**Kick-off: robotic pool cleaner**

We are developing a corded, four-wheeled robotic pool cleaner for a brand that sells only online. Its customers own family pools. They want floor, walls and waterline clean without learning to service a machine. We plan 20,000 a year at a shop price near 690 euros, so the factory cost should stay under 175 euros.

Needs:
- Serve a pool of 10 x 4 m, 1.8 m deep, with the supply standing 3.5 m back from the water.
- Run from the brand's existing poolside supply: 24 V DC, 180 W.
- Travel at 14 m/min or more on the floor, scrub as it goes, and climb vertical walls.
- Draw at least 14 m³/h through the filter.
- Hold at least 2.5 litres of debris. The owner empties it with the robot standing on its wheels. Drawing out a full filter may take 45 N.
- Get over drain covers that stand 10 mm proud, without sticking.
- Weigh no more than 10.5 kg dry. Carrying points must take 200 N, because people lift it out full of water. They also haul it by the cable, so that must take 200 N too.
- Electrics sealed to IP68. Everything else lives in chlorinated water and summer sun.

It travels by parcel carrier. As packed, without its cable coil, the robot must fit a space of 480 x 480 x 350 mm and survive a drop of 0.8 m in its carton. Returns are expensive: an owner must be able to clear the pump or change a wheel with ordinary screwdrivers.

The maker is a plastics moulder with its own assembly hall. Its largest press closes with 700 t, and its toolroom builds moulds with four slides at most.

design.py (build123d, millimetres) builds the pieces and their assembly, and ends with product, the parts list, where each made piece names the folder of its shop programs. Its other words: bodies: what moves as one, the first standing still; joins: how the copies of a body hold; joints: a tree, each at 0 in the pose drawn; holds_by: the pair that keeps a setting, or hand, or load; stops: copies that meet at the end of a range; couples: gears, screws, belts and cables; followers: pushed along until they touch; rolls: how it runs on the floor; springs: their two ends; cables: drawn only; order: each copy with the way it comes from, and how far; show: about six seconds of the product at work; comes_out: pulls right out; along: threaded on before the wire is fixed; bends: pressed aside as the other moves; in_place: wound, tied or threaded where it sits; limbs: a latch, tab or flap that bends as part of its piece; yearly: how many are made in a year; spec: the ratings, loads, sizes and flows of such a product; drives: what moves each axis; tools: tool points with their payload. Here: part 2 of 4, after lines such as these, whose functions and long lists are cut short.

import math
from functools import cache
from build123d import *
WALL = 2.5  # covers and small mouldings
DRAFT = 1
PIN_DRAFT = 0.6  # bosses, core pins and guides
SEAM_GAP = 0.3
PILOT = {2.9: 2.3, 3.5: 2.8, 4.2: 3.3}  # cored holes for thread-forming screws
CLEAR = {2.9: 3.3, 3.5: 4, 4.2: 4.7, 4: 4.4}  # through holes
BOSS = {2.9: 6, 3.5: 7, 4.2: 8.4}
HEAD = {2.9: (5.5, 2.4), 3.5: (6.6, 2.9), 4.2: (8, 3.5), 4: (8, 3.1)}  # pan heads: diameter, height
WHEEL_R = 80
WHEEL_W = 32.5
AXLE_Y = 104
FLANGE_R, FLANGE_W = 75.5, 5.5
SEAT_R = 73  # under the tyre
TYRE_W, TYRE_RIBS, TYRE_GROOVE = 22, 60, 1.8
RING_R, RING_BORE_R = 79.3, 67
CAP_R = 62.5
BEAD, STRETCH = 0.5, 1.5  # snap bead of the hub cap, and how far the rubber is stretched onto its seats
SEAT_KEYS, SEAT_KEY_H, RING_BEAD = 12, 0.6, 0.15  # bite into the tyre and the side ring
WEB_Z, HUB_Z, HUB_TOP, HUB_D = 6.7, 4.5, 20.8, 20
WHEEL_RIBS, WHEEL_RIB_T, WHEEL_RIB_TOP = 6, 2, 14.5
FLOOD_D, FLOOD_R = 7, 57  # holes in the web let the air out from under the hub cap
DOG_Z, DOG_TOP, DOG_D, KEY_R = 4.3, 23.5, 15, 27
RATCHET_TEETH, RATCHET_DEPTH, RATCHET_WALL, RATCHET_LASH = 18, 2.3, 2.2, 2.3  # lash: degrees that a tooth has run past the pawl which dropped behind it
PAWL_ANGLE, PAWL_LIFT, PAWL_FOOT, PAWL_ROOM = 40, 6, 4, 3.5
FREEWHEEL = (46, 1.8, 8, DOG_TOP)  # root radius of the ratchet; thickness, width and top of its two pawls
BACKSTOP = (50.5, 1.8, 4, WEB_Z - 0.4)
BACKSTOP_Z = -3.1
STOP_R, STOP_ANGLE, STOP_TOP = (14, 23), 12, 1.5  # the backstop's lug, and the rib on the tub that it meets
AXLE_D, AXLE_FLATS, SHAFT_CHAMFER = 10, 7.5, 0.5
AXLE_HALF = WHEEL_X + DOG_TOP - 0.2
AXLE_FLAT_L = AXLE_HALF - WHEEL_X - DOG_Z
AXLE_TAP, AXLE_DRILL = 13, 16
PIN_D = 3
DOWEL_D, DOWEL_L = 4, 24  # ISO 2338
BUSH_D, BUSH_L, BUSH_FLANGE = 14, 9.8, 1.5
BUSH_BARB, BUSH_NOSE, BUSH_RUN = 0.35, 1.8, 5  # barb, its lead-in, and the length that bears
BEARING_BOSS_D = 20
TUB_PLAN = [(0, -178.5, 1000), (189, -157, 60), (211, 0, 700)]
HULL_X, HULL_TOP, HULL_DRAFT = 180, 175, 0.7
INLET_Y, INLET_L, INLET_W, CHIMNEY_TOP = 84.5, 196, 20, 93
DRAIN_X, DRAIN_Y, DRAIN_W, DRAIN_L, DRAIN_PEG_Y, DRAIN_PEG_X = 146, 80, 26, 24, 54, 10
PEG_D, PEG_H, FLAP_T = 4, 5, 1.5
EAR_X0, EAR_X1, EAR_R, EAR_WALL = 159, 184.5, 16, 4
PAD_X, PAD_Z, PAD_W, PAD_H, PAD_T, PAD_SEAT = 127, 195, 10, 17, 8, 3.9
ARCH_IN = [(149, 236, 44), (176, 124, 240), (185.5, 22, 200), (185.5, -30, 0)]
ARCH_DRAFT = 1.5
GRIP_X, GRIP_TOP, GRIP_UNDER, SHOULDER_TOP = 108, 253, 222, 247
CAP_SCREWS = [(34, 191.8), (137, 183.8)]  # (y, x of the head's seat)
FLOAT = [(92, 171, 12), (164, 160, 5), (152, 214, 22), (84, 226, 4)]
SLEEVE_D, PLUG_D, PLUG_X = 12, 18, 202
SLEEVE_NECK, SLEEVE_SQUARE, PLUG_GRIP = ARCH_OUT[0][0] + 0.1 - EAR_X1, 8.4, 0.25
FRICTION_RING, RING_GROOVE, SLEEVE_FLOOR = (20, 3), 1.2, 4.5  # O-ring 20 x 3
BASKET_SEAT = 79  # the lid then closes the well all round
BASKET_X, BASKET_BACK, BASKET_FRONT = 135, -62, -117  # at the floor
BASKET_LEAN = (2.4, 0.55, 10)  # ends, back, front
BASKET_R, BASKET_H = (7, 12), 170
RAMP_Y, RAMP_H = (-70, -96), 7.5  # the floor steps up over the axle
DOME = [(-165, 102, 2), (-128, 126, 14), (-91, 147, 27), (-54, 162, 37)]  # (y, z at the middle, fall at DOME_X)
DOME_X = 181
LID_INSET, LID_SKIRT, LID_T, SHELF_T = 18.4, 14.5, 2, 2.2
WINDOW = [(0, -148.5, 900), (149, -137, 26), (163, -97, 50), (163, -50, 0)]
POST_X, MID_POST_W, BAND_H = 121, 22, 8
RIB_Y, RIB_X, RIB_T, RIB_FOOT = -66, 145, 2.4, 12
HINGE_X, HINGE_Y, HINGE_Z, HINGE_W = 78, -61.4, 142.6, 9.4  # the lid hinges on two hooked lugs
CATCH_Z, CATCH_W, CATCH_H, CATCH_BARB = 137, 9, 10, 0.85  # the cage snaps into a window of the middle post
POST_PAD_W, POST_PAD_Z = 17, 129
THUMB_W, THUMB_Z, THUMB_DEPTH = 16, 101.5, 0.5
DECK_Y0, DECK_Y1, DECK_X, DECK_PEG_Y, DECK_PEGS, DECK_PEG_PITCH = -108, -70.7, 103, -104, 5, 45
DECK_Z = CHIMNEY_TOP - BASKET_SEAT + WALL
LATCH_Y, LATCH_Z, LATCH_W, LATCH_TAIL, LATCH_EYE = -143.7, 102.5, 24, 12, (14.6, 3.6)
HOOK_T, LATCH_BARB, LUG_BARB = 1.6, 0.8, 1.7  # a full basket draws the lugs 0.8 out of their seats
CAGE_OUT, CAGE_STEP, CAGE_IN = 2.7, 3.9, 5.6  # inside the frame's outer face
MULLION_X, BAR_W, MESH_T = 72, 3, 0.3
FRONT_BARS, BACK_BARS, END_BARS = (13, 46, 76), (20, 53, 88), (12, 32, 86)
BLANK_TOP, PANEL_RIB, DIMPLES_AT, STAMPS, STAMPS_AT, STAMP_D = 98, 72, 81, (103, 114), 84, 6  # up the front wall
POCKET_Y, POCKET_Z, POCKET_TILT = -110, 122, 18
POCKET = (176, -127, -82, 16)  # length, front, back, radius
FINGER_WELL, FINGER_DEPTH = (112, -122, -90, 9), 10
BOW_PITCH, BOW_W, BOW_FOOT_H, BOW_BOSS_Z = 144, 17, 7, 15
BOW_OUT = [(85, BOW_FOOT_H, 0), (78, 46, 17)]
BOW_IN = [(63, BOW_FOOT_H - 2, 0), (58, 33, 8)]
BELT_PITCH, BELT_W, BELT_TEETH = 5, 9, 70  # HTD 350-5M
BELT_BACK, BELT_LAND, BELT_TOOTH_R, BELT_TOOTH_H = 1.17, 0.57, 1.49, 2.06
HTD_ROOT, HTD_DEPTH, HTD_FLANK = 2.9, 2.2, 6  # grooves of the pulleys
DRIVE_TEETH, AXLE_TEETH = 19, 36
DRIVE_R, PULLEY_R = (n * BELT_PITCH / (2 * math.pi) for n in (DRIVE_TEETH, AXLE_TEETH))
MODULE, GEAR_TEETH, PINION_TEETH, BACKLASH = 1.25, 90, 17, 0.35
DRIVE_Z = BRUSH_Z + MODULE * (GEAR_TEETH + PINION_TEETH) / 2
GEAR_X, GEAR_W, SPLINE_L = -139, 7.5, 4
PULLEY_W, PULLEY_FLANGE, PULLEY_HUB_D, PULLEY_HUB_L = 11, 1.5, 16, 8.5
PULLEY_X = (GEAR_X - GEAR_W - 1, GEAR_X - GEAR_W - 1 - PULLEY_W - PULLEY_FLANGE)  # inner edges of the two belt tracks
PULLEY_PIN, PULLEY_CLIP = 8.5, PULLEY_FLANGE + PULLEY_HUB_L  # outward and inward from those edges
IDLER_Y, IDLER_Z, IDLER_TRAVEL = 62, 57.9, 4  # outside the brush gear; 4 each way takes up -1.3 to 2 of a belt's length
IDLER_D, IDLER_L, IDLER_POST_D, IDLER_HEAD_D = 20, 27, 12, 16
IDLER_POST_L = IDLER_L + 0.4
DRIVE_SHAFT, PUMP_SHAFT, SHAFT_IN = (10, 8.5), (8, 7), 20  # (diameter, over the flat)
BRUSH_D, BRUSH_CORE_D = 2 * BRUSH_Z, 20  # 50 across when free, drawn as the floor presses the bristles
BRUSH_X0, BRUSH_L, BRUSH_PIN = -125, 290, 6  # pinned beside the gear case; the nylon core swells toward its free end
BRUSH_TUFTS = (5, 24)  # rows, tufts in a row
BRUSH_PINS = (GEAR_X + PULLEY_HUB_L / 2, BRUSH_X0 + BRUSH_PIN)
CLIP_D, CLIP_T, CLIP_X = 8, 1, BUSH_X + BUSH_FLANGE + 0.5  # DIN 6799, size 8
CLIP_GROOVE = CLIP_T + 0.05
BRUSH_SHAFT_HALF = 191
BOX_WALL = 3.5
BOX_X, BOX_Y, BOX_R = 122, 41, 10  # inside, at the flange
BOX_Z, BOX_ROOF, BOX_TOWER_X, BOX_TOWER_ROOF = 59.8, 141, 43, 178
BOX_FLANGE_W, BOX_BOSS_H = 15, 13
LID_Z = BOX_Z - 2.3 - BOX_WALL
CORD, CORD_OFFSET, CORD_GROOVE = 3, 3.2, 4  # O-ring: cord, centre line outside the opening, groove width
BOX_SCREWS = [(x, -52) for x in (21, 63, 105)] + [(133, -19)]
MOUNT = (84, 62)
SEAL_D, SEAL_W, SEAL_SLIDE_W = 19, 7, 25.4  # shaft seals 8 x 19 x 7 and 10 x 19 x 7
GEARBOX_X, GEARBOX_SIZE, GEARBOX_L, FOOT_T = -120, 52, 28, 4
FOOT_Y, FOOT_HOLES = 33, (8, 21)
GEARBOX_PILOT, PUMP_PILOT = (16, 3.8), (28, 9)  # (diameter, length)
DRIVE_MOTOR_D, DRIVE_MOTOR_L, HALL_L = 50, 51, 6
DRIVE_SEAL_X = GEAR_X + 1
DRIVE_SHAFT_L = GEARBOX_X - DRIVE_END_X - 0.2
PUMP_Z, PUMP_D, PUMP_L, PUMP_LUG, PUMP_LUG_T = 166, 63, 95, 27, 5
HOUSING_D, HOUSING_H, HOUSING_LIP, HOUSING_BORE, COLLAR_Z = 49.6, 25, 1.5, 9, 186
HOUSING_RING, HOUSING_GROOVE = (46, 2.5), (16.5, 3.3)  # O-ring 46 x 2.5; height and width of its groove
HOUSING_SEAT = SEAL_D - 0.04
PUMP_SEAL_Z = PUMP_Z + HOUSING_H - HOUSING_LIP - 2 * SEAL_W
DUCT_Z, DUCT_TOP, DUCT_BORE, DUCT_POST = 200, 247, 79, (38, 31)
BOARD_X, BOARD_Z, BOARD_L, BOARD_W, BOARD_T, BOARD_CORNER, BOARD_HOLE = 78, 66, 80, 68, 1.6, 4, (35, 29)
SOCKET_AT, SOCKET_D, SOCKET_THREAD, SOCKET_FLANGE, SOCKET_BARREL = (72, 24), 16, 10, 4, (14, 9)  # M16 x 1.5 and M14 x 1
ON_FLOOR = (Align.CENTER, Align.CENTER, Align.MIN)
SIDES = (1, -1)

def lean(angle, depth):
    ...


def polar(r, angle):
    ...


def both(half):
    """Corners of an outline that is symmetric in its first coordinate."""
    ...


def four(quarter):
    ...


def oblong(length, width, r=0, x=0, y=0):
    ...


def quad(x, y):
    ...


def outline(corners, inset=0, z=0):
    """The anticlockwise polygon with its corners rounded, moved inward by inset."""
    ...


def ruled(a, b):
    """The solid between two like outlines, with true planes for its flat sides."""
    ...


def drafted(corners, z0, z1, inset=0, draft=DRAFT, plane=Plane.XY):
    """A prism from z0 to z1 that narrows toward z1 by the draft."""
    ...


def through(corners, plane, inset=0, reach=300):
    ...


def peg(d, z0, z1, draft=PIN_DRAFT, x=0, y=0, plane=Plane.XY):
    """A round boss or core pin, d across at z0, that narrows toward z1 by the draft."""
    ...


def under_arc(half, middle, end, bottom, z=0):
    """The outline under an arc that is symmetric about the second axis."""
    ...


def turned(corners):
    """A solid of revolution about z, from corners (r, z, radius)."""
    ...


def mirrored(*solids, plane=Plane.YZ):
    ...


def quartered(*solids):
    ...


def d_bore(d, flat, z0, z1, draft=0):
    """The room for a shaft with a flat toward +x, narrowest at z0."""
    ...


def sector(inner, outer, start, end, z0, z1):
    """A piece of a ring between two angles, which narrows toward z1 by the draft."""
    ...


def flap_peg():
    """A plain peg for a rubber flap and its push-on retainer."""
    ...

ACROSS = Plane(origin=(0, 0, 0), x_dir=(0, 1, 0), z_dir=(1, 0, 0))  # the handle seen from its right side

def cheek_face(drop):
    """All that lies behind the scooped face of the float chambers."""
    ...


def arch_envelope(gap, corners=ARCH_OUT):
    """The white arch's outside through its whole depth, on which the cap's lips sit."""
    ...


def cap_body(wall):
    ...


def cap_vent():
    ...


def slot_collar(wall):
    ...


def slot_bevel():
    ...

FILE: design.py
def make_handle_cap():
    with BuildPart() as inside:
        add(slot_collar(0))
        add(mirrored(drafted(both([(x, y, r) for x, y, r in reversed(ARCH_IN)]), 0, 60, 0, -ARCH_DRAFT), plane=Plane.XY), mode=Mode.SUBTRACT)
        add([peg(BOSS[2.9], seat + 3.2, 210, -PIN_DRAFT, y, 0, ACROSS) for y, seat in CAP_SCREWS])
        add(cap_body(WALL / 2), mode=Mode.INTERSECT)
    with BuildPart() as cap:
        add(cap_body(0))
        add([cap_body(WALL), *arch_envelope(0.1)], mode=Mode.SUBTRACT)
        add(drafted(oblong(200, 600, x=GRIP_X + 100 + SEAM_GAP), -100, 100, 0, 0), mode=Mode.INTERSECT)
        add(inside.part)
        add([slot_collar(2.2), slot_bevel(), cap_vent(), peg(PLUG_D + 0.6, 190, 210, 0, 0, 0, ACROSS)], mode=Mode.SUBTRACT)
        add([peg(PILOT[2.9], seat, seat + 10.1, PIN_DRAFT, y, 0, ACROSS) for y, seat in CAP_SCREWS], mode=Mode.SUBTRACT)
    return cap.part


def make_float():
    with BuildPart() as block:
        add(drafted(FLOAT, 0, 40, 0, 5))
        add(cheek_face(WALL * 1.05 + 0.1), mode=Mode.INTERSECT)
        mirror(about=Plane.XY)
    return block.part


def make_pivot_sleeve():  # z from the ear's face outward
    r, bore, neck, top = SLEEVE_D / 2, HEAD[4.2][0] / 2 + 0.2, SLEEVE_NECK, PLUG_X - EAR_X1
    with BuildPart() as sleeve:
        add(turned([
            (0, 0, 0), (r - 0.3, 0, 0), (r - 0.1, 0.4, 0), (r, neck, 0), (PLUG_D / 2, neck, 0), (PLUG_D / 2, neck + 2.5, 0), (r + 0.2, neck + 2.5, 0), (r + 0.1, top, 0),
            (bore + 0.3, top, 0), (bore, top - 0.4, 0), (bore, top - 3, 0), (bore + 0.2, top - 3.3, 0), (bore + 0.2, top - 4.2, 0), (bore - 0.02, top - 5, 0), (bore - 0.12, SLEEVE_FLOOR, 0), (0, SLEEVE_FLOOR, 0),
        ]))
        add(drafted(oblong(SLEEVE_SQUARE, SLEEVE_SQUARE, 1.5), 0, -1.6, 0, 3))  # keeps the handle's friction off the screw
        add(peg(CLEAR[4.2] + 0.1, -1.6, SLEEVE_FLOOR), mode=Mode.SUBTRACT)
    return sleeve.part


def make_pivot_plug():
    r, stem = PLUG_D / 2, HEAD[4.2][0] / 2 + 0.2 + PLUG_GRIP
    with BuildPart() as plug:
        add(turned([(0, 0, 0), (stem - 1.8, 0, 0), (stem - 1.7, -5.5, 0), (stem - 0.6, -5.5, 0), (stem + 0.2, -4, 0), (stem + 0.2, -3.4, 0), (stem, -3, 0), (stem, 0, 0), (r, 0, 0), (r, 2.3, 1.2), (0, 2.9, 0)]))
    return plug.part


# Wheels


def ratchet(r, z0, z1):
    """A ring with saw teeth inside, r at their roots."""
    teeth = [(*polar(at, 360 * k / RATCHET_TEETH + RATCHET_LASH), 0) for k in range(RATCHET_TEETH) for at in (r, r - RATCHET_DEPTH)]
    return peg(2 * (r + RATCHET_WALL), z0, z1) - drafted(teeth, z0, z1, 0, -PIN_DRAFT)


def make_wheel():
    seat_top, crest = FLANGE_W + TYRE_W, CAP_R + 0.2
    hub, bore = HUB_D / 2, DOG_D / 2 + 0.1
    throat = bore - lean(PIN_DRAFT, HUB_TOP - HUB_Z)
    with BuildPart() as wheel:
        add(turned([
            (throat, HUB_Z, 0), (hub, HUB_Z, 0), (hub, WEB_Z, 0), (crest + 1.9, WEB_Z, 0), (crest + 2.5, seat_top - WALL, 0), (SEAT_R - WALL - 0.3, seat_top - WALL, 1),
            (SEAT_R - WALL + 0.3, 0, 0), (FLANGE_R, 0, 0.8), (FLANGE_R - 0.1, FLANGE_W - 2, 0), (SEAT_R, FLANGE_W, 0), (SEAT_R - 0.3, seat_top, 0.8),
            (RING_BORE_R - RING_BEAD + 0.04, seat_top, 0), (RING_BORE_R - RING_BEAD, WHEEL_W - 1.8, 0), (RING_BORE_R, WHEEL_W - 1.4, 0), (RING_BORE_R, WHEEL_W, 0.5),
            (crest + 0.6, WHEEL_W, 0), (crest - 0.1, WHEEL_W - 1.2, 0), (crest - BEAD, WHEEL_W - 5.6, 0), (crest, WHEEL_W - 6.4, 0), (crest - 0.03, WHEEL_W - 8.7, 0),
            (crest - 1, WHEEL_W - 8.7, 0), (crest - 1.2, WEB_Z + WALL, 0), (hub + 0.4, WEB_Z + WALL, 0), (hub + 0.2, HUB_TOP, 0), (bore + 0.4, HUB_TOP, 0), (bore, HUB_TOP - 0.4, 0),
        ]))
        with PolarLocations(0, SEAT_KEYS):
            add(drafted(oblong(2 * SEAT_KEY_H + 1, 2, x=SEAT_R - 0.5), FLANGE_W - 1, seat_top - 2, 0, PIN_DRAFT))
        with PolarLocations(0, WHEEL_RIBS):
            add(drafted(oblong(crest - hub + 1, WHEEL_RIB_T, x=(crest + hub) / 2 - 0.5), WEB_Z + 1, WHEEL_RIB_TOP))
        add([ratchet(FREEWHEEL[0], WEB_Z + WALL, DOG_TOP), ratchet(BACKSTOP[0], WEB_Z, BACKSTOP[3] - BACKSTOP[2])])
        with PolarLocations(FLOOD_R, WHEEL_RIBS, 180 / WHEEL_RIBS):
            add(peg(FLOOD_D, WEB_Z, WEB_Z + WALL, -DRAFT), mode=Mode.SUBTRACT)
    return wheel.part


def make_tyre():
    pitch = 360 / TYRE_RIBS
    with BuildPart() as tyre:
        with BuildSketch(Plane.XY.offset(FLANGE_W)):
            with BuildLine():
                for k in range(TYRE_RIBS):
                    ThreePointArc(polar(WHEEL_R - TYRE_GROOVE, (k - 0.5) * pitch), polar(WHEEL_R, k * pitch), polar(WHEEL_R - TYRE_GROOVE, (k + 0.5) * pitch))
            make_face()
            Circle(SEAT_R - STRETCH, mode=Mode.SUBTRACT)
        extrude(amount=TYRE_W)
    return tyre.part


def make_side_ring():
    z, bore = FLANGE_W + TYRE_W, RING_BORE_R - STRETCH
    with BuildPart() as ring:
        add(turned([(bore, z, 0), (RING_R, z, 0), (RING_R, WHEEL_W - 0.8, 3.4), (bore, WHEEL_W - 0.3, 0)]))
    return ring.part


def make_hub_cap():
    top, skirt, foot = WHEEL_W - 0.7, CAP_R - BEAD, WHEEL_W - 8.7
    face = [(59, top, 0), (58.5, top - 0.6, 0), (50, top - 0.6, 2), (46, top - 2.6, 4), (30, top - 3.8, 3), (26, top - 1.6, 3), (0, top - 0.8, 0)]
    with BuildPart() as cap:
        add(turned([
            (skirt - 1.4, foot, 0), (skirt - 0.3, foot, 0), (CAP_R + 0.1, foot + 1.5, 0), (CAP_R + 0.08, foot + 2.2, 0), (skirt + 0.1, foot + 3.1, 0), (skirt, top, 0.5),
            *face, *[(r, z - 2.1, bend) for r, z, bend in reversed(face[2:])], (skirt - 1.8, top - 2.7, 0),
        ]))
        with Locations((CAP_R, 0, top)):
            Box(5, 12, 2, mode=Mode.SUBTRACT)  # for a blade
    return cap.part


def dish(r, top, bottom):
    """A disc under top, with a skirt down to bottom."""
    return peg(2 * r, top, bottom) - peg(2 * (r - 2), top - WALL, bottom, -PIN_DRAFT)


def wheel_sleeve():
    """Carries a wheel, and is screwed against the shoulders of the axle's flats."""
    return peg(DOG_D, DOG_TOP - WALL, DOG_Z)


def flats_bore(end):
    """Half of a sleeve's bore for the axle's flats, which opens from its middle toward that end."""
    middle = (DOG_Z + DOG_TOP) / 2
    return peg(AXLE_D + 0.04, middle, end, -PIN_DRAFT) & drafted(oblong(AXLE_FLATS + 0.04, 2 * AXLE_D), middle, end, 0, -PIN_DRAFT)


def pawl_faces(r, thickness, *_):
    """How far the inner and the outer face of a pawl lie from the axle."""
    outer = polar(r - 0.6, PAWL_ANGLE)[0]
    return outer - thickness, outer


def pawl_carrier(size):
    """A dish with two springy pawls, which rest unstrained in the ratchet's roots."""
    (inner, outer), (*_, width, top) = pawl_faces(*size), size
    rim = inner - PAWL_ROOM
    pawl = [(rim - 1.5, -PAWL_FOOT, 0), (outer, -PAWL_FOOT, 2), (outer, lean(PAWL_ANGLE, outer), 0), (inner, lean(PAWL_ANGLE, inner), 0), (inner, 0, 1.5), (rim - 1.5, 0, 0)]
    with BuildPart() as carrier:
        add(dish(rim, top, top - width))
        with PolarLocations(0, 2):
            add(drafted(pawl, top, top - width, 0, PIN_DRAFT))
        with PolarLocations(0.7 * rim, 4, 45):
            Cylinder(4, 2 * WHEEL_W, mode=Mode.SUBTRACT)
    return carrier.part


def make_clutch_dog():  # drives a right wheel forward only
    with BuildPart() as dog:
        add([pawl_carrier(FREEWHEEL), wheel_sleeve()])
        add([flats_bore(DOG_Z), flats_bore(DOG_TOP)], mode=Mode.SUBTRACT)
    return dog.part


def make_backstop():  # turns back with a right wheel until its lug meets the tub's rib, and then holds it
    top, bore = BACKSTOP[3], BEARING_BOSS_D + 0.5
    with BuildPart() as backstop:
        add([pawl_carrier(BACKSTOP), peg(bore + 2 * WALL, top - WALL, BACKSTOP_Z)])
        add(sector(bore / 2 + 1, STOP_R[1], 180 - 1.5 * STOP_ANGLE, 180 - STOP_ANGLE / 2, top - WALL, BACKSTOP_Z + 0.3))
        add(peg(bore, top, BACKSTOP_Z, -PIN_DRAFT), mode=Mode.SUBTRACT)
    return backstop.part


def make_wheel_key():  # its skirt straddles the ribs of a left wheel
    with BuildPart() as key:
        add([dish(KEY_R, DOG_TOP, WEB_Z + WALL + 0.6), wheel_sleeve()])
        with PolarLocations(KEY_R - 1, WHEEL_RIBS):
            add(drafted(oblong(6, WHEEL_RIB_T - 0.1), WHEEL_RIB_TOP + 0.6, WEB_Z, 0, -2), mode=Mode.SUBTRACT)
        add([flats_bore(DOG_Z), flats_bore(DOG_TOP)], mode=Mode.SUBTRACT)
    return key.part


def bush_core():
    """The bush's bore, relieved under the barb, and the slots that let the barb spring in."""
    bore, nose = AXLE_D / 2 + 0.1, -BUSH_L - BUSH_NOSE
    heel = BUSH_FLANGE - BUSH_RUN
    with BuildPart() as core:
        add(turned([(0, nose, 0), (bore + 0.7, nose, 0), (bore + 0.45, heel - 1, 0), (bore + 0.06, heel, 0), (bore, BUSH_FLANGE, 0), (0, BUSH_FLANGE, 0)]))
        with PolarLocations(0, 2, 0, 180):
            add(drafted(oblong(BUSH_D + 2, 2), nose, heel - 0.5))
    return core.part


def make_bush():
    r, nose = BUSH_D / 2 + 0.02, -BUSH_L - BUSH_NOSE
    with BuildPart() as bush:
        add(turned([(0, nose, 0), (r - 0.4, nose, 0), (r + BUSH_BARB, -BUSH_L - 0.4, 0), (r + BUSH_BARB, -BUSH_L, 0), (r - lean(PIN_DRAFT, BUSH_L), -BUSH_L, 0), (r, 0, 0), (BEARING_BOSS_D / 2, 0, 0), (BEARING_BOSS_D / 2, BUSH_FLANGE, 0), (0, BUSH_FLANGE, 0)]))
        add(bush_core(), mode=Mode.SUBTRACT)
    return bush.part


def clip_groove(z):
    return turned([(CLIP_D / 2, z, 0), (AXLE_D, z, 0), (AXLE_D, z + CLIP_GROOVE, 0), (CLIP_D / 2, z + CLIP_GROOVE, 0)])


def make_axle():  # along z, flats and pin holes along x; one axle serves both belt tracks
    with BuildPart() as axle:
        Cylinder(AXLE_D / 2, 2 * AXLE_HALF)
        chamfer(axle.edges().filter_by(GeomType.CIRCLE), SHAFT_CHAMFER)
        with Locations(*[(x, 0, z) for x, z in quad((AXLE_FLATS + AXLE_D) / 2, AXLE_HALF)]):
            Box(AXLE_D, AXLE_D, 2 * AXLE_FLAT_L, mode=Mode.SUBTRACT)
        for side in SIDES:
            add([peg(4, side * AXLE_HALF, side * (AXLE_HALF - AXLE_TAP), 0), peg(3.3, side * AXLE_HALF, side * (AXLE_HALF - AXLE_DRILL), 0)], mode=Mode.SUBTRACT)
        with Locations(*[(0, 0, x - PULLEY_PIN) for x in PULLEY_X]):
            Cylinder(DOWEL_D / 2 + 0.05, 2 * AXLE_D, rotation=(0, 90, 0), mode=Mode.SUBTRACT)
        add([clip_groove(x + PULLEY_CLIP) for x in PULLEY_X], mode=Mode.SUBTRACT)
    return axle.part


def make_brush_shaft():
    with BuildPart() as shaft:
        Cylinder(AXLE_D / 2, 2 * BRUSH_SHAFT_HALF)
        chamfer(shaft.edges().filter_by(GeomType.CIRCLE), SHAFT_CHAMFER)
        add(mirrored(clip_groove(CLIP_X), plane=Plane.XY), mode=Mode.SUBTRACT)
        with Locations(*[(0, 0, x) for x in BRUSH_PINS]):
            Cylinder(PIN_D / 2, 2 * AXLE_D, rotation=(0, 90, 0), mode=Mode.SUBTRACT)
    return shaft.part


# Baskets


def under_floor(rise):
    """What the floor leaves free for the axle, raised by rise."""
    foot, head = RAMP_Y
    return through([(-170, rise - RAMP_H, 0), (2 * foot - head, rise - RAMP_H, 0), (head, rise + RAMP_H, 0), (-170, rise + RAMP_H, 0)], Plane.YZ)


@cache
def basket_box(inset, top=BASKET_H, bottom=None, back=0):
    """The tapered box of the frame's outer faces, moved inward by inset; back moves its inner side in further."""

    def section(z):
        x, y1, y0 = BASKET_X + lean(BASKET_LEAN[0], z), BASKET_BACK + lean(BASKET_LEAN[1], z) - back, BASKET_FRONT - lean(BASKET_LEAN[2], z)
        return outline(both([(x, y0, 0), (x, y1, 0)]), inset, z)

    floor = inset if bottom is None else bottom
    box = ruled(section(floor), section(top))
    for r, end in zip(BASKET_R, (-1, 0)):
        posts = [edge for edge in box.edges() if abs((edge % 0).Z) > 0.9 and edge.length > 50]
        posts.sort(key=lambda edge: edge.center().Y)
        box = box.fillet(r - inset, posts[-2:] if end else posts[:2])
    return box - under_floor(floor)


@cache
def dome(drop):
    """All that lies under the lid's curved top, lowered by drop."""
    reach = 230
    return Solid.make_loft([under_arc(reach, z - drop, z - drop - fall * (reach / DOME_X) ** 2, -60, -y).moved(Plane.XZ.location) for y, z, fall in DOME])


def lid_plan(inset, z0, z1, draft):
    return drafted(four(TUB_PLAN), z0, z1, LID_INSET + inset, draft)


def back_face(inset):
    """All that lies in front of the frame's inner side, moved inward by inset."""
    return drafted(oblong(600, 300, y=BASKET_BACK - 150), 0, 200, inset, -BASKET_LEAN[1])


def inlet_deck(wall):
    return drafted(oblong(2 * DECK_X, DECK_Y1 - DECK_Y0, 4, y=(DECK_Y0 + DECK_Y1) / 2), CHIMNEY_TOP - BASKET_SEAT + wall, -1, -wall, -DRAFT)


def front_window():
    return drafted(both([(POST_X, RAMP_H + BAND_H / 2, 2), (POST_X + 8, BASKET_H + 5, 0)]), 112.5, 170, 0, 0, Plane.XZ)


def end_windows():
    front = BASKET_FRONT + BASKET_R[1] + 0.5
    corners = [(front - lean(BASKET_LEAN[2], RAMP_H + BAND_H), RAMP_H + BAND_H, 2), (RIB_Y - 4.5, BAND_H, 2), (RIB_Y - 2.7, BASKET_H + 5, 0), (front - lean(BASKET_LEAN[2], BASKET_H + 5), BASKET_H + 5, 0)]
    return mirrored(drafted(corners, POST_X + 8, 170, 0, 0, Plane.YZ))


def back_windows():
    with BuildPart() as windows:
        add(mirrored(drafted([(MID_POST_W / 2, BAND_H, 2), (POST_X, BAND_H, 2), (POST_X + 7, BASKET_H, 0), (MID_POST_W / 2, BASKET_H, 0)], 40, 66, 0, 0, Plane.XZ)))
        add(dome(LID_SKIRT), mode=Mode.INTERSECT)
        add(drafted(oblong(CATCH_W, CATCH_H, 1, y=CATCH_Z), 40, 66, 0, 0, Plane.XZ))
    return windows.part


# The lifted lid bows and swings its latch inward, so the latch is an eye that this presses further over its barb.
LATCH = Pos(0, LATCH_Y, LATCH_Z)  # at a hook's catching face, y toward its catch
LUGS = [Pos(side * HINGE_X, HINGE_Y, HINGE_Z) for side in SIDES]
LID_HOOKS = [(LATCH, LATCH_W), *[(place, HINGE_W) for place in LUGS]]


def hook_slots():
    return [drafted(oblong(width + 1.4, 4, y=-1.8), 0.1, 25, 0, -PIN_DRAFT).moved(place) for place, width in LID_HOOKS]


def hook_notches():
    return [drafted(oblong(HINGE_W + 1, 12, y=6), 0, 25, 0, -PIN_DRAFT).moved(place) for place in LUGS]


def latch_eye(reach=3):
    width, height = LATCH_EYE
    return drafted(oblong(width, height, 0.8, y=height / 2), -0.5, reach, 0, -DRAFT, Plane.XZ).moved(LATCH)


def hinge_seats():
    """Notches in the lower edge of the rim's inner side, under which the lid's lugs catch."""
    return mirrored(drafted(oblong(HINGE_W + 1.4, 10, 0, HINGE_X, HINGE_Z - 4.9), 50, 64.5, 0, 0, Plane.XZ))


def make_basket_frame():
    with BuildPart() as pocket:
        add(lid_plan(WALL, 90, 180, DRAFT))
        add(drafted(oblong(600, 300, y=BASKET_BACK - 150), 90, 180), mode=Mode.INTERSECT)
        add(dome(LID_T + SHELF_T), mode=Mode.INTERSECT)
    with BuildPart() as catch:  # carries the barb for the lid's latch
        add(drafted(oblong(LATCH_W + 5, 2.4, y=1.3), 0.1, 25, 0, -PIN_DRAFT).moved(LATCH))
        add(dome(LID_T + 1), mode=Mode.INTERSECT)
    barb = drafted([(-LATCH_BARB, 0.1, 0), (1, 0.1, 0), (1, 3.2, 0), (0.2, 3.2, 0), (-LATCH_BARB, 0.8, 0)], 1 - LATCH_EYE[0] / 2, LATCH_EYE[0] / 2 - 1, 0, 0, Plane.YZ)
    with BuildPart() as thumb:
        add(drafted(oblong(THUMB_W, 20, y=TUB_PLAN[0][1] + LID_INSET), THUMB_Z, 130, 0, -DRAFT))
        add(lid_plan(THUMB_DEPTH, 90, 180, DRAFT), mode=Mode.SUBTRACT)
    with BuildPart() as pad:  # round the window in the middle post
        add(drafted(oblong(POST_PAD_W, 6, y=BASKET_BACK + 3), dome_z(0, BASKET_BACK) - LID_SKIRT + 2, POST_PAD_Z))
        add(back_face(-1), mode=Mode.INTERSECT)
        add([back_face(1), back_windows()], mode=Mode.SUBTRACT)
    with BuildPart() as rim:
        add(lid_plan(0, 90, 180, DRAFT))
        add(back_face(-1), mode=Mode.INTERSECT)
        add(dome(0), mode=Mode.INTERSECT)
        fillet([edge for edge in rim.faces().sort_by(Axis.Z)[-1].edges() if edge.center().Y < BASKET_BACK - 2], 2)
        add([dome(LID_SKIRT), pocket.part, thumb.part], mode=Mode.SUBTRACT)
        add(drafted(both(WINDOW), 100, 180, -0.3, -PIN_DRAFT) - dome(LID_T), mode=Mode.SUBTRACT)
        add(catch.part)
        add(basket_box(0.1, back=WALL - 0.1), mode=Mode.SUBTRACT)
    with BuildPart() as carrier:
        add(basket_box(0))
        add(mirrored(drafted(oblong(RIB_X - BASKET_X + 3, RIB_T, 0.8, (RIB_X + BASKET_X - 3) / 2, RIB_Y), -RIB_FOOT, BASKET_H, 0, -0.55)))
        add(mirrored(drafted(oblong(RIB_T, 10, 0.8, BASKET_X - 2.5, RIB_Y - 4.5), -RIB_FOOT + 1, 2, 0, -0.55)))  # braces the rib's foot
        add(dome(LID_T + 1), mode=Mode.INTERSECT)
        add(basket_box(WALL, BASKET_H + 5) - inlet_deck(WALL), mode=Mode.SUBTRACT)
        add([inlet_deck(0), front_window(), *end_windows(), back_windows()], mode=Mode.SUBTRACT)
    with BuildPart() as frame:
        add([rim.part, carrier.part, pad.part])
        add(drafted(oblong(INLET_L, INLET_W, 4, y=-INLET_Y), DECK_Z - 4, DECK_Z + 1, 0, 0), mode=Mode.SUBTRACT)
        add([flap_peg().moved(Pos(x, y, DECK_Z)) for x, y in INLET_FLAP_HOLES])
        add(hook_slots() + hinge_seats(), mode=Mode.SUBTRACT)
        add(barb.moved(LATCH))
    return frame.part


def dome_z(x, y):
    (y0, z0, fall0), (y1, z1, fall1) = next(pair for pair in zip(DOME, DOME[1:]) if y <= pair[1][0])
    share = (y - y0) / (y1 - y0)
    return z0 + (z1 - z0) * share - (fall0 + (fall1 - fall0) * share) * (x / DOME_X) ** 2


def basket_wall(side, inset):
    """The plane of one wall, inset from the frame's outer face: y runs up it and z into the basket, but on the left out of it."""
    end, back, front = BASKET_LEAN
    return {
        "front": Pos(0, BASKET_FRONT + inset) * Rot(0, 0, 180) * Rot(90 - front, 0, 0),
        "back": Pos(0, BASKET_BACK - inset) * Rot(90 - back, 0, 0),
        "right": Pos(BASKET_X - inset, 0) * Rot(0, 0, -90) * Rot(90 - end, 0, 0),
        "left": Pos(inset - BASKET_X, 0) * Rot(0, 0, -90) * Rot(90 + end, 0, 0) * Pos(0, 0, -MESH_T),
    }[side]


def cage_cells():
    """The corners of the cage's panes in the plane of each wall, from bar centre to bar centre."""
    post = lambda z: POST_X - 1.5 + lean(BASKET_LEAN[0], z)
    nose = lambda z: -BASKET_FRONT - BASKET_R[1] - 1 + lean(BASKET_LEAN[2], z)
    top = lambda x, y: dome_z(x, y) - LID_SKIRT + 1
    (low, mid, high), tail, mullion = FRONT_BARS, 5 - RIB_Y, MULLION_X - 4
    front = [[(2, low), (MULLION_X, low), (MULLION_X, mid), (2, mid)]]
    front += [[(MULLION_X, z0), (post(z0), z0), (post(z1), z1), (MULLION_X, z1)] for z0, z1 in ((low, mid), (mid, high))]
    back, end = [], []
    for z0, z1 in zip(BACK_BARS, BACK_BARS[1:] + (None,)):
        inner, middle, outer = (z1 or top(x, BASKET_BACK - CAGE_OUT) for x in (MID_POST_W / 2, mullion, POST_X))
        back += [[(MID_POST_W / 2, z0), (mullion, z0), (mullion, middle), (MID_POST_W / 2, inner)], [(mullion, z0), (post(z0), z0), (post(outer), outer), (mullion, middle)]]
    for z0, z1 in zip(END_BARS, END_BARS[1:] + (None,)):
        near, far = (z1 or top(BASKET_X, -y) for y in (tail, nose(100)))
        toe = max(z0, RAMP_H + END_BARS[0] - 2)
        end.append([(tail, z0), (nose(toe), toe), (nose(far), far), (tail, near)])
    return {"front": front, "back": back, "right": end}


def make_basket_cage():
    recesses, openings = [], []
    for side, cells in cage_cells().items():
        inward = Vector({"front": (0, 1), "back": (0, -1), "right": (-1, 0)}[side])
        for cell in cells:
            for cuts, inset, depth in ((recesses, BAR_W / 2, CAGE_STEP), (openings, BAR_W / 2 + 2, CAGE_IN + 0.5)):
                pane = Face(outline([(u, v, BAR_W + 1) for u, v in cell], inset)).moved(Location(-inward) * basket_wall(side, CAGE_OUT))
                cuts.append(Solid.extrude(pane, inward * (depth - CAGE_OUT + 1)))
    front, high = basket_wall("front", CAGE_OUT), FRONT_BARS[-1]
    blank = [(MULLION_X, high), (POST_X - 1.5 + lean(BASKET_LEAN[0], high), high), (POST_X - 1.5 + lean(BASKET_LEAN[0], BLANK_TOP), BLANK_TOP), (MULLION_X, BLANK_TOP)]
    recesses.append(Solid.extrude(Face(outline([(u, v, BAR_W + 1) for u, v in blank], BAR_W / 2)).moved(Pos(0, -1) * front), (0, CAGE_STEP - CAGE_OUT + 1, 0)))
    low, tip = 0.3 - CATCH_H / 2, CAGE_OUT - WALL + CATCH_BARB
    catch = [(-1, low, 0), (0, low, 0), (tip, low + 3, 0), (tip, -low, 0), (-1, -low, 0)]
    with BuildPart() as cage:
        add(basket_box(CAGE_OUT, bottom=WALL))
        add(basket_box(CAGE_IN, BASKET_H + 5, 0), mode=Mode.SUBTRACT)
        add(dome(LID_T + 0.2), mode=Mode.INTERSECT)
        add(mirrored(*recesses), mode=Mode.SUBTRACT)
        add(mirrored(*openings), mode=Mode.SUBTRACT)
        with Locations(front * Pos(0, DIMPLES_AT)):  # grip dimples
            with GridLocations(6, 4.5, 18, 3):
                Cylinder(0.8, 0.5, mode=Mode.SUBTRACT)
        with Locations(front * Pos(0, PANEL_RIB)):
            Box(2 * MULLION_X - BAR_W - 2, 1, 0.6)
        with Locations(*[basket_wall("front", CAGE_STEP) * Pos(-x, STAMPS_AT) for x in STAMPS]):  # seats of the mould's date inserts
            Cylinder(STAMP_D / 2, 0.5, mode=Mode.SUBTRACT)
        add(drafted(catch, 1 - CATCH_W / 2, CATCH_W / 2 - 1, 0, 0, Plane.YZ).moved(Pos(0, BASKET_BACK - CAGE_OUT + lean(BASKET_LEAN[1], CATCH_Z), CATCH_Z)))
    return cage.part


def sheet(corners, thickness, holes=(), hole_d=0):
    with BuildPart() as blank:
        with BuildSketch():
            add(Face(outline(corners)))
            if holes:
                with Locations(*holes):
                    Circle(hole_d / 2, mode=Mode.SUBTRACT)
        extrude(amount=thickness)
    return blank.part


FRONT_MESH = both([(119.5, 12, 2), (122.5, 79, 2)])
BACK_MESH = both([(120, 19, 2), (125, 131, 2), (0, 155, 300)])
END_MESH = [(69.5, 11, 2), (107.5, 16, 2), (123.5, 106, 2), (69.5, 132, 2)]
INLET_FLAP = oblong(2 * DECK_X, DECK_Y1 - DECK_Y0, 4, y=(DECK_Y0 + DECK_Y1) / 2)
INLET_FLAP_HOLES = [((k - DECK_PEGS // 2) * DECK_PEG_PITCH, DECK_PEG_Y) for k in range(DECK_PEGS)]
DRAIN_FLAP = oblong(DRAIN_W + 10, 50, 4, y=19)
DRAIN_FLAP_HOLES = [(side * DRAIN_PEG_X, 0) for side in SIDES]
GRIP_PAD = oblong(PAD_W, PAD_H, 1)
FLAP_HOLE = PEG_D - 0.8  # stretched over the pegs


def make_front_mesh():
    return sheet(FRONT_MESH, MESH_T)


def make_back_mesh():
    return sheet(BACK_MESH, MESH_T)


def make_end_mesh():
    return sheet(END_MESH, MESH_T)


def make_inlet_flap():
    return sheet(INLET_FLAP, FLAP_T, INLET_FLAP_HOLES, FLAP_HOLE)


def make_drain_flap():
    return sheet(DRAIN_FLAP, FLAP_T, DRAIN_FLAP_HOLES, FLAP_HOLE)


BOW_SEAT = Pos(0, POCKET_Y, POCKET_Z) * Rot(POCKET_TILT, 0, 0)  # the floor of the lid's pocket


def lid_pocket(wall):
    """The recess for the bow and the fingers, grown by wall."""
    with BuildPart() as pocket:
        for (length, front, back, r), floor in ((POCKET, 0), (FINGER_WELL, FINGER_DEPTH)):
            plan = drafted(oblong(length, back - front, r, y=(front + back) / 2), POCKET_Z + 10, 90, -wall, 3).fuse(drafted(oblong(length, back - front, r, y=(front + back) / 2), POCKET_Z + 10, 180, -wall, -3))
            add(plan & drafted(oblong(300, 200), -floor - wall, 80, 0, 0).moved(BOW_SEAT))
    return pocket.part


def bow_screw_holes():
    spot = (BOW_SEAT * Pos(BOW_PITCH / 2, 0, -LID_T / 2)).position
    return mirrored(peg(CLEAR[3.5] + 0.5, spot.Z - 4, spot.Z + 4, 0, spot.X, spot.Y))


def make_basket_lid():
    with BuildPart() as hooks:
        lug = [(0.15 - HOOK_T, -3.6), (-0.1, -3.6), (0, -3.4), (LUG_BARB, -0.7), (LUG_BARB, 0), (0, 0), (0, 20), (-HOOK_T - 0.2, 20)]
        with Locations(*LUGS):
            add(through([(y, z, 0) for y, z in lug], Plane.YZ) & drafted(oblong(HINGE_W, 20), -4, 21, 0, -PIN_DRAFT))
        add(drafted(oblong(LATCH_W, HOOK_T - 0.3, y=-HOOK_T / 2 - 0.1), -LATCH_TAIL, 20, 0, -PIN_DRAFT).moved(LATCH))
        add(latch_eye(), mode=Mode.SUBTRACT)
        add(dome(0.6), mode=Mode.INTERSECT)
    with BuildPart() as lid:
        add(dome(0) - dome(LID_T))
        add(lid_pocket(LID_T) & dome(LID_T / 2))
        add(drafted(both(WINDOW), 90, 180, 0, 0), mode=Mode.INTERSECT)
        add(back_face(-1), mode=Mode.INTERSECT)
        add([lid_pocket(0), *bow_screw_holes()], mode=Mode.SUBTRACT)
        add(hooks.part)
        add(hook_notches(), mode=Mode.SUBTRACT)
    return lid.part


@cache
def bow_body(wall):
    with BuildPart() as body:
        add(through(both([(x, z - wall * 4 * (not r), r) for x, z, r in BOW_OUT]), Plane.XZ, wall, 20))
        add(drafted(oblong(300, BOW_W + 2), 0, 60, wall, 2), mode=Mode.INTERSECT)
        fillet([edge for edge in body.edges() if abs(edge.center().Y) > 3 and edge.center().Z > BOW_FOOT_H + 3], 4 - wall)
    return body.part


def bow_opening():
    return through(both(BOW_IN), Plane.XZ)


def make_bow():
    with BuildPart() as bosses:
        add(mirrored(peg(BOSS[3.5] - 0.6, BOW_BOSS_Z, 50, -PIN_DRAFT, BOW_PITCH / 2)))
        add(bow_body(1.1), mode=Mode.INTERSECT)
    with BuildPart() as bow:
        add(bow_body(0))
        add([bow_body(2.2), bow_opening()], mode=Mode.SUBTRACT)
        add(bosses.part)
        add(mirrored(peg(PILOT[3.5] + 0.1, BOW_BOSS_Z, 39, PIN_DRAFT, BOW_PITCH / 2)), mode=Mode.SUBTRACT)
    return bow.part

def make_bow_foot():
    with BuildPart() as foot:
        add(drafted(oblong(16, 13, 2.5), 0, BOW_FOOT_H + 1.5, 0, 2))
        add(drafted(oblong(16, 13, 2.5), 0, BOW_FOOT_H - 0.3, 1.6, 2), mode=Mode.SUBTRACT)
        add([peg(7, 0, BOW_FOOT_H, -DRAFT), peg(7.3, BOW_FOOT_H, BOW_BOSS_Z, DRAFT)])
        add(peg(CLEAR[3.5] + 0.2, 0, BOW_BOSS_Z, PIN_DRAFT), mode=Mode.SUBTRACT)
    return foot.part


def make_grip_pad():
    return sheet(GRIP_PAD, PAD_T)


# Drive train: z runs along the shaft toward the left side, flats and pins lie toward +x


def pulley_track(teeth, z0, z1, first=0, grow=0):
    """An HTD toothed face that narrows toward z1."""
    r = teeth * BELT_PITCH / (2 * math.pi) - BELT_LAND
    root, mouth, bend = r - HTD_DEPTH, HTD_ROOT / 2 + lean(HTD_FLANK, HTD_DEPTH + 1), BELT_TOOTH_R
    with BuildPart() as track:
        add(peg(2 * (r + grow), z0, z1))
        with PolarLocations(0, teeth, first):
            add(drafted([(root, -HTD_ROOT / 2, bend), (r + 1, -mouth, 0), (r + 1, mouth, 0), (root, HTD_ROOT / 2, bend)], z0, z1, grow, -PIN_DRAFT), mode=Mode.SUBTRACT)
    return track.part


def belt_legs():
    """A belt's pitch line, anticlockwise from the top of the axle's pulley, with the drive's at the origin: (centre, radius, heading on arrival, run before it, wrap)."""
    wheels = [((0, 0), DRIVE_R), ((IDLER_Y, IDLER_Z - DRIVE_Z), -IDLER_D / 2 - BELT_BACK), ((AXLE_Y, WHEEL_R - DRIVE_Z), PULLEY_R)]
    runs = []
    for k, (centre, r) in enumerate(wheels):
        span = Vector(centre) - Vector(wheels[k - 1][0])
        slant = math.asin((r - wheels[k - 1][1]) / span.length)
        runs.append(((math.atan2(span.Y, span.X) - slant) % math.tau, span.length * math.cos(slant)))
    turns = [(after - before) % math.tau for (before, _), (after, _) in zip(runs, runs[1:] + runs[:1])]
    return [(centre, r, heading, run, r * (turn - math.tau * (r < 0))) for (centre, r), (heading, run), turn in zip(wheels, runs, turns)]


BELT_LEGS = belt_legs()
BELT_LENGTH = sum(run + wrap for *_, run, wrap in BELT_LEGS)
FIRST_TOOTH = (math.pi - BELT_LEGS[0][2]) * PULLEY_R  # along the belt: a tooth lies on top of the axle's pulley
DRIVE_GROOVE = math.degrees(BELT_LEGS[0][2] + (FIRST_TOOTH - BELT_LEGS[0][3]) / DRIVE_R)
SPLINE_X = GEAR_X - GEAR_W + SPLINE_L
DRIVE_MIDDLE_X = PULLEY_X[1] + PULLEY_FLANGE / 2


def inner_track(grow=0):
    """The front belt's track on the drive pulley, which runs on into the brush gear as a spline."""
    return pulley_track(DRIVE_TEETH, -PULLEY_FLANGE / 2, DRIVE_MIDDLE_X - SPLINE_X, DRIVE_GROOVE, grow)


def ring_pocket(inner, outer, floor, mouth):
    """A drafted groove between two radii that opens toward mouth."""
    spread, (low, high) = lean(DRAFT, abs(mouth - floor)), sorted((floor, mouth))
    at = lambda z: spread * (z == mouth)
    return turned([(inner - at(low), low, 0), (outer + at(low), low, 0), (outer + at(high), high, 0), (inner - at(high), high, 0)])


def pin_hole(z):
    return peg(PIN_D, -PULLEY_HUB_D, PULLEY_HUB_D, 0, 0, z, Plane.YZ)


def pinned_bore(z0, z1):
    """The bore for an axle: it opens both ways from z = 0, with a lead-in at z0."""
    r = AXLE_D / 2 + 0.04
    return turned([(0, z0, 0), (r + 0.6, z0, 0), (r + lean(PIN_DRAFT, -z0), z0 + 0.5, 0), (r, 0, 0), (r + lean(PIN_DRAFT, z1), z1, 0), (0, z1, 0)])


def make_axle_pulley():
    hub, rim, seat = PULLEY_HUB_D / 2, PULLEY_R - 5, PULLEY_PIN - DOWEL_D / 2
    with BuildPart() as pulley:
        add(pulley_track(AXLE_TEETH, 0, PULLEY_W))
        add([peg(2 * PULLEY_R + 4, 0, -PULLEY_FLANGE, 0), peg(PULLEY_HUB_D, 0, -PULLEY_CLIP)])
        add(ring_pocket(hub, rim, WALL - PULLEY_FLANGE, PULLEY_W), mode=Mode.SUBTRACT)
        with PolarLocations(0, 6):
            add(drafted(oblong(rim - hub + 1.6, 1.8, x=(rim + hub) / 2), 0, PULLEY_W - 2))
        add(drafted(oblong(DOWEL_L + 2 * WALL, DOWEL_D + 2 * WALL, 2), 0, PULLEY_W))
        add([pinned_bore(-PULLEY_CLIP, PULLEY_W), drafted(oblong(DOWEL_L + 0.3, DOWEL_D + 0.05), seat, PULLEY_W, 0, -PIN_DRAFT)], mode=Mode.SUBTRACT)  # the slot finds the dowel and shuts it in
        add(mirrored(drafted(oblong(DOWEL_L / 2 - hub, DOWEL_D + 0.4, 0.5, (DOWEL_L / 2 + hub) / 2 + 0.2), -PULLEY_FLANGE, seat - WALL)), mode=Mode.SUBTRACT)  # cored out under the slot
    return pulley.part


def shaft_bore(shaft, z0, z1):
    """The bore for a motor's shaft and its flat, narrowest at z0."""
    return d_bore(shaft[0] + 0.06, shaft[1] + 0.06, z0, z1, PIN_DRAFT)


def make_drive_pulley():  # z = 0 in the middle of the flange between the two belts
    half = PULLEY_FLANGE / 2
    with BuildPart() as pulley:
        add([peg(2 * DRIVE_R + 5, -half, half, 0), inner_track(), pulley_track(DRIVE_TEETH, half, half + PULLEY_W, -DRIVE_GROOVE)])
        for end in (half + PULLEY_W, DRIVE_MIDDLE_X - SPLINE_X):
            add([ring_pocket(DRIVE_SHAFT[0] / 2 + WALL, DRIVE_R - 5.2, math.copysign(WALL / 2, end), end), shaft_bore(DRIVE_SHAFT, 0, end)], mode=Mode.SUBTRACT)
    return pulley.part


def make_pulley_flange():
    with BuildPart() as flange:
        add(turned([(CLEAR[4] / 2, 0, 0), (DRIVE_R, 0, 0), (DRIVE_R + 2.5, 0.5, 0), (DRIVE_R + 2.5, PULLEY_FLANGE, 0), (CLEAR[4] / 2, PULLEY_FLANGE, 0)]))
        add(turned([(DRIVE_R - 6.6, -2, 0), (DRIVE_R - 5.4, -2, 0), (DRIVE_R - 5.1, 0, 0), (DRIVE_R - 6.7, 0, 0)]))  # centres it in the pulley
    return flange.part


def make_idler_post():  # z from the tub's wall inward
    length = IDLER_POST_L
    with BuildPart() as post:
        add([peg(IDLER_POST_D, 0, length, -PIN_DRAFT), peg(IDLER_HEAD_D, length, length + 1.2, 0)])
        add([peg(PILOT[4.2] + 0.2, 0, length - 7), peg(IDLER_POST_D - 5, length + 1.2, length - 4.5, DRAFT)], mode=Mode.SUBTRACT)
    return post.part


def make_idler():  # its taper makes up for the lean of the tub's wall
    with BuildPart() as roller:
        add(peg(IDLER_D, 0, IDLER_L, HULL_DRAFT))
        add(peg(IDLER_POST_D + 0.25, 0, IDLER_L, -PIN_DRAFT), mode=Mode.SUBTRACT)
    return roller.part


def gear_face(teeth):
    """Involute teeth of 20 degrees, the first one on +x."""
    pitch_r = MODULE * teeth / 2
    base, tip, root = pitch_r * math.cos(math.radians(20)), pitch_r + MODULE, pitch_r - 1.25 * MODULE
    involute = lambda r: math.degrees(math.sqrt((r / base) ** 2 - 1) - math.acos(base / r))
    half = lambda r: 90 / teeth - math.degrees(BACKLASH / 4 / pitch_r) + involute(pitch_r) - involute(max(r, base))
    start, edges = max(base, root), []
    for k in range(teeth):
        at = lambda r, side, tooth=k: polar(r, tooth * 360 / teeth + side * half(r))
        for side in SIDES:
            edges.append(Edge.make_three_point_arc(at(start, side), at((start + tip) / 2, side), at(tip, side)))
            if start > root:
                edges.append(Edge.make_line(at(root, side), at(start, side)))
        edges += [Edge.make_three_point_arc(at(tip, -1), at(tip, 0), at(tip, 1)), Edge.make_three_point_arc(at(root, 1), at(root, 0, k + 0.5), at(root, -1, k + 1))]
    return Face(Wire.combine(edges)[0])


def make_brush_gear():  # splined to the drive pulley, which takes its torque from the shaft
    hub, rim = DRIVE_R + 2, MODULE * (GEAR_TEETH / 2 - 3.5)
    with BuildPart() as gear:
        extrude(gear_face(GEAR_TEETH), GEAR_W, (0, 0, 1))
        add([ring_pocket(hub, rim, (GEAR_W + side * 3) / 2, GEAR_W * (side > 0)) for side in SIDES], mode=Mode.SUBTRACT)
        add([shaft_bore(DRIVE_SHAFT, 0, GEAR_W), inner_track(0.04).moved(Pos(0, 0, GEAR_X - DRIVE_MIDDLE_X))], mode=Mode.SUBTRACT)
        with PolarLocations((hub + rim) / 2, 6):
            Cylinder(10, 2 * GEAR_W, mode=Mode.SUBTRACT)
    return gear.part


def make_brush_pinion():
    with BuildPart() as pinion:
        extrude(gear_face(PINION_TEETH), GEAR_W, (0, 0, 1))
        add(peg(PULLEY_HUB_D, 0, -PULLEY_HUB_L))
        add([pinned_bore(-PULLEY_HUB_L, GEAR_W), pin_hole(-PULLEY_HUB_L / 2)], mode=Mode.SUBTRACT)
    return pinion.part


def belt_point(s, out):
    """The point s along a belt's pitch line, and out from it."""
    s %= BELT_LENGTH
    for (x, y), r, heading, run, wrap in BELT_LEGS:
        if s <= run + wrap + 1e-9:
            break
        s -= run + wrap
    heading, short = heading + max(s - run, 0) / r, max(run - s, 0)
    return x + (r + out) * math.sin(heading) - short * math.cos(heading), y - (r + out) * math.cos(heading) - short * math.sin(heading)


def make_belt():
    pitch, shoulder = BELT_LENGTH / BELT_TEETH, BELT_LAND + BELT_TOOTH_H - BELT_TOOTH_R
    with BuildPart() as belt:
        with BuildSketch():
            with BuildLine():
                s = 0
                for *_, run, wrap in BELT_LEGS:
                    Line(belt_point(s, BELT_BACK), belt_point(s + run, BELT_BACK))
                    ThreePointArc(*[belt_point(s + run + share * wrap, BELT_BACK) for share in (0, 0.5, 1)])
                    s += run + wrap
            make_face()
            with BuildLine():
                for k in range(BELT_TEETH):
                    at = lambda along, depth: belt_point(FIRST_TOOTH + k * pitch + along, -depth)
                    ThreePointArc(at(-BELT_TOOTH_R, shoulder), at(0, BELT_LAND + BELT_TOOTH_H), at(BELT_TOOTH_R, shoulder))
                    Polyline(at(BELT_TOOTH_R, shoulder), at(BELT_TOOTH_R + 0.1, BELT_LAND), at(pitch - BELT_TOOTH_R - 0.1, BELT_LAND), at(pitch - BELT_TOOTH_R, shoulder))
            make_face(mode=Mode.SUBTRACT)
        extrude(amount=BELT_W / 2, both=True)
    return belt.part


def make_roller_brush():  # z toward the right side
    rows, tufts = BRUSH_TUFTS
    with BuildPart() as brush:
        Cylinder(BRUSH_CORE_D / 2, BRUSH_L, align=ON_FLOOR)
        with Locations(*[Rot(0, 0, 360 * row / rows + 4 * k) * Pos(0, 0, BRUSH_PIN + 7 + k * (BRUSH_L - BRUSH_PIN - 11) / (tufts - 1)) * Rot(0, 90, 0) * Pos(0, 0, BRUSH_CORE_D / 2 - 1) for row in range(rows) for k in range(tufts)]):
            Cone(1.8, 3.2, (BRUSH_D - BRUSH_CORE_D) / 2 + 0.7, align=ON_FLOOR)
        add([peg(AXLE_D + 0.1, 0, BRUSH_L, 0), pin_hole(BRUSH_PIN)], mode=Mode.SUBTRACT)
    return brush.part


# Motor unit

BOX_PLAN = oblong(2 * BOX_X, 2 * BOX_Y, BOX_R)
BOX_SCREW_PLACES = [place for x, y in BOX_SCREWS for place in quad(x, y)]
FOOT_SCREWS = [(GEARBOX_X + x, side * FOOT_Y) for x in FOOT_HOLES for side in SIDES]
FOOT_Z = DRIVE_Z + GEARBOX_SIZE / 2
BOARD_SCREWS = [(BOARD_X + x, y) for x, y in quad(*BOARD_HOLE)]
LID_TOP = LID_Z + BOX_WALL


@cache
def box_body(wall):
    """The motor box as a solid, wall outside its room."""
    with BuildPart() as body:
        add(drafted(BOX_PLAN, BOX_Z, BOX_ROOF + wall, -wall))
        add(drafted(oblong(2 * BOX_TOWER_X + 4, 2 * BOX_Y, BOX_R), BOX_Z, BOX_TOWER_ROOF + wall, 0.8 - wall))
    return body.part


def drive_seal_boss():
    return peg(SEAL_D + 6, -BOX_X - 1, DRIVE_SEAL_X, DRAFT, 0, DRIVE_Z, Plane.YZ)


def drive_seal_seat():
    """One core pin forms the seat of both seals and the register for the gearbox's pilot."""
    seat, pilot, deep = SEAL_D / 2 - 0.05, GEARBOX_PILOT[0] / 2 + 0.1, GEARBOX_X - DRIVE_SEAL_X
    room = turned([(0, 0, 0), (seat + 0.45, 0, 0), (seat, 0.8, 0), (seat, 2 * SEAL_W, 0), (pilot, 2 * SEAL_W, 0), (pilot, deep, 0), (0, deep, 0)])
    return room.moved(Pos(DRIVE_SEAL_X, 0, DRIVE_Z) * Rot(0, 90, 0))


def collar_bore():
    r = HOUSING_D / 2 + 0.22
    return turned([(0, BOX_TOWER_ROOF - 1, 0), (r + 0.9, BOX_TOWER_ROOF - 1, 0), (r + 0.04, BOX_TOWER_ROOF + 1.5, 0), (r - 0.02, COLLAR_Z, 0), (0, COLLAR_Z, 0)])


def make_motor_box():
    roof, tower = BOX_ROOF + BOX_WALL, BOX_TOWER_ROOF + BOX_WALL
    with BuildPart() as box:
        add(box_body(BOX_WALL))
        add(drafted(BOX_PLAN, BOX_Z, BOX_Z + BOX_WALL, -BOX_FLANGE_W))
        add([peg(BOSS[3.5] + 0.2, BOX_Z + BOX_BOSS_H, BOX_Z + 1, -PIN_DRAFT, *place) for place in BOX_SCREW_PLACES])
        add([peg(BOSS[3.5], DUCT_Z, tower - 1, -PIN_DRAFT, *place) for place in quad(*DUCT_POST)])
        add([drive_seal_boss(), peg(HOUSING_D + 2 * BOX_WALL, tower - 1, COLLAR_Z, DRAFT)])
        add([box_body(0), drive_seal_seat(), collar_bore()], mode=Mode.SUBTRACT)
        add(drafted(oblong(SEAL_SLIDE_W, 8, y=BOX_Z + BOX_WALL + 4), -BOX_X - BOX_WALL - 0.5, -BOX_X - BOX_FLANGE_W - 1, 0, -DRAFT, Plane.YZ), mode=Mode.SUBTRACT)  # draft under the boss
        add([peg(BOSS[4.2], FOOT_Z + FOOT_T, BOX_ROOF + 1, -PIN_DRAFT, *place) for place in FOOT_SCREWS])
        add([peg(BOSS[4.2], PUMP_Z, BOX_TOWER_ROOF + 1, -PIN_DRAFT, *place) for place in quad(PUMP_LUG, PUMP_LUG)])
        holes = [peg(PILOT[3.5] + 0.2, BOX_Z, BOX_Z + BOX_BOSS_H - 1.8, PIN_DRAFT, *place) for place in BOX_SCREW_PLACES]
        holes += [peg(PILOT[3.5] + 0.2, DUCT_Z, tower, PIN_DRAFT, *place) for place in quad(*DUCT_POST)]
        holes += [peg(PILOT[4.2] + 0.2, FOOT_Z + FOOT_T, BOX_ROOF, PIN_DRAFT, *place) for place in FOOT_SCREWS]
        holes += [peg(PILOT[4.2] + 0.2, PUMP_Z, BOX_TOWER_ROOF, PIN_DRAFT, *place) for place in quad(PUMP_LUG, PUMP_LUG)]
        add(holes + [peg(SOCKET_D + 0.2, BOX_ROOF - 1, roof + 1, -DRAFT, *SOCKET_AT)], mode=Mode.SUBTRACT)
    return box.part


def make_seal_housing():  # pressed on the pump motor's pilot: it centres the seals on the shaft and leads the motor's heat to the water
    r, (pilot, _), (at, width) = HOUSING_D / 2, PUMP_PILOT, HOUSING_GROOVE
    seat, root, step, floor = HOUSING_SEAT / 2, HOUSING_RING[0] / 2 + 0.05, PUMP_SEAL_Z - PUMP_Z, HOUSING_H - HOUSING_LIP
    with BuildPart() as housing:
        add(turned([
            (pilot / 2 + 0.5, 0, 0), (r - 0.5, 0, 0), (r, 0.5, 0), (r, at - width / 2, 0), (root, at - width / 2, 0), (root, at + width / 2, 0), (r, at + width / 2, 0), (r, HOUSING_H - 1, 0), (r - 1, HOUSING_H, 0),
            (HOUSING_BORE / 2, HOUSING_H, 0), (HOUSING_BORE / 2, floor, 0), (seat, floor, 0), (seat, step + 0.5, 0), (seat + 0.5, step, 0), (pilot / 2, step, 0), (pilot / 2, 0.5, 0),
        ]))
    return housing.part


def band(inner, outer, z0, z1):
    """A rib that runs round the box's opening, between two distances from it."""
    return drafted(BOX_PLAN, z0, z1, -outer) - drafted(BOX_PLAN, z0, z1, -inner, -DRAFT)


def make_box_lid():
    inner, outer = CORD_OFFSET - CORD_GROOVE / 2, CORD_OFFSET + CORD_GROOVE / 2
    with BuildPart() as lid:
        add(drafted(BOX_PLAN, LID_TOP, LID_Z, -BOX_FLANGE_W))
        add(quartered(drafted(oblong(14, 2 * 7 + 10, 6.5, MOUNT[0], MOUNT[1] - 5), LID_TOP, LID_Z)))
        add([band(inner - 2.6, inner, LID_TOP, BOX_Z), band(outer, outer + 1.8, LID_TOP, BOX_Z), band(-2.2, -0.2, LID_TOP, BOX_Z + 2.5)])  # groove and spigot
        add([peg(BOSS[3.5], LID_TOP, BOX_Z, DRAFT, *place) for place in BOX_SCREW_PLACES])
        add([peg(BOSS[2.9], BOARD_Z, LID_TOP, -DRAFT, *place) for place in BOARD_SCREWS])
        holes = [peg(CLEAR[3.5], LID_Z, BOX_Z, -PIN_DRAFT, *place) for place in BOX_SCREW_PLACES] + [peg(CLEAR[4.2], LID_Z, LID_TOP, -PIN_DRAFT, *place) for place in quad(*MOUNT)]
        add(holes + [peg(PILOT[2.9] + 0.2, BOARD_Z, LID_TOP - 0.3, PIN_DRAFT, *place) for place in BOARD_SCREWS], mode=Mode.SUBTRACT)
    return lid.part


def make_box_ring():
    path = outline(BOX_PLAN, -CORD_OFFSET)
    with BuildPart() as ring:
        with BuildSketch(Plane(path @ 0, z_dir=path % 0)):
            Circle(CORD / 2)
        sweep(path=path)
    return ring.part


def make_gear_motor():  # z = 0 at the gearbox's face, the shaft toward +z, the foot toward -x
    half = GEARBOX_SIZE / 2
    with BuildPart() as motor:
        add(drafted(oblong(GEARBOX_SIZE, GEARBOX_SIZE, 4), 0, -GEARBOX_L, 0, 0))
        add([peg(DRIVE_MOTOR_D, -GEARBOX_L, -GEARBOX_L - DRIVE_MOTOR_L, 0), peg(DRIVE_MOTOR_D - 16, -GEARBOX_L, -GEARBOX_L - DRIVE_MOTOR_L - HALL_L, 0)])
        add(drafted(oblong(FOOT_T, 2 * FOOT_Y + 10, x=-half - FOOT_T / 2), -3, 2 - GEARBOX_L, 0, 0))
        add([peg(CLEAR[4.2], -half - FOOT_T, -half, 0, side * FOOT_Y, -z, Plane.YZ) for z in FOOT_HOLES for side in SIDES], mode=Mode.SUBTRACT)
        add(peg(GEARBOX_PILOT[0], 0, GEARBOX_PILOT[1], 0))
        chamfer(motor.edges().sort_by(Axis.Z)[-1], SHAFT_CHAMFER)
        add(peg(DRIVE_SHAFT[0] + 0.06, GEARBOX_PILOT[1], -SHAFT_IN, 0), mode=Mode.SUBTRACT)
    return motor.part


def motor_shaft(size, shoulder, end):
    """A stainless shaft with a flat from the shoulder on, and an M4 hole in its end."""
    d, flat = size
    with BuildPart() as shaft:
        add(peg(d, 0.1 - SHAFT_IN, end, 0))
        chamfer(shaft.edges().filter_by(GeomType.CIRCLE).sort_by(Axis.Z)[-1], SHAFT_CHAMFER)
        add([drafted(oblong(d, d, x=flat), shoulder, end, 0, 0), peg(4, end, end - AXLE_TAP, 0)], mode=Mode.SUBTRACT)
    return shaft.part


def make_drive_shaft():
    return motor_shaft(DRIVE_SHAFT, GEARBOX_X - GEAR_X, DRIVE_SHAFT_L)


def make_pump_motor():  # z = 0 on the lugs' seat
    pilot, high, bore = PUMP_PILOT[0] / 2 + 0.02, PUMP_PILOT[1], PUMP_SHAFT[0] / 2 + 0.03
    with BuildPart() as motor:
        add(turned([(0, -PUMP_L, 0), (PUMP_D / 2, -PUMP_L, 4), (PUMP_D / 2, 0, 0), (pilot, 0, 0), (pilot, high, 1), (bore, high, 0), (bore, -SHAFT_IN, 0), (0, -SHAFT_IN, 0)]))
        with BuildSketch():
            for x, y in quad(PUMP_LUG, PUMP_LUG):
                SlotCenterPoint((x * 0.85, y * 0.85), (x, y), 10)
            with Locations(*quad(PUMP_LUG, PUMP_LUG)):
                Circle(CLEAR[4.2] / 2, mode=Mode.SUBTRACT)
        extrude(amount=-PUMP_LUG_T)
    return motor.part
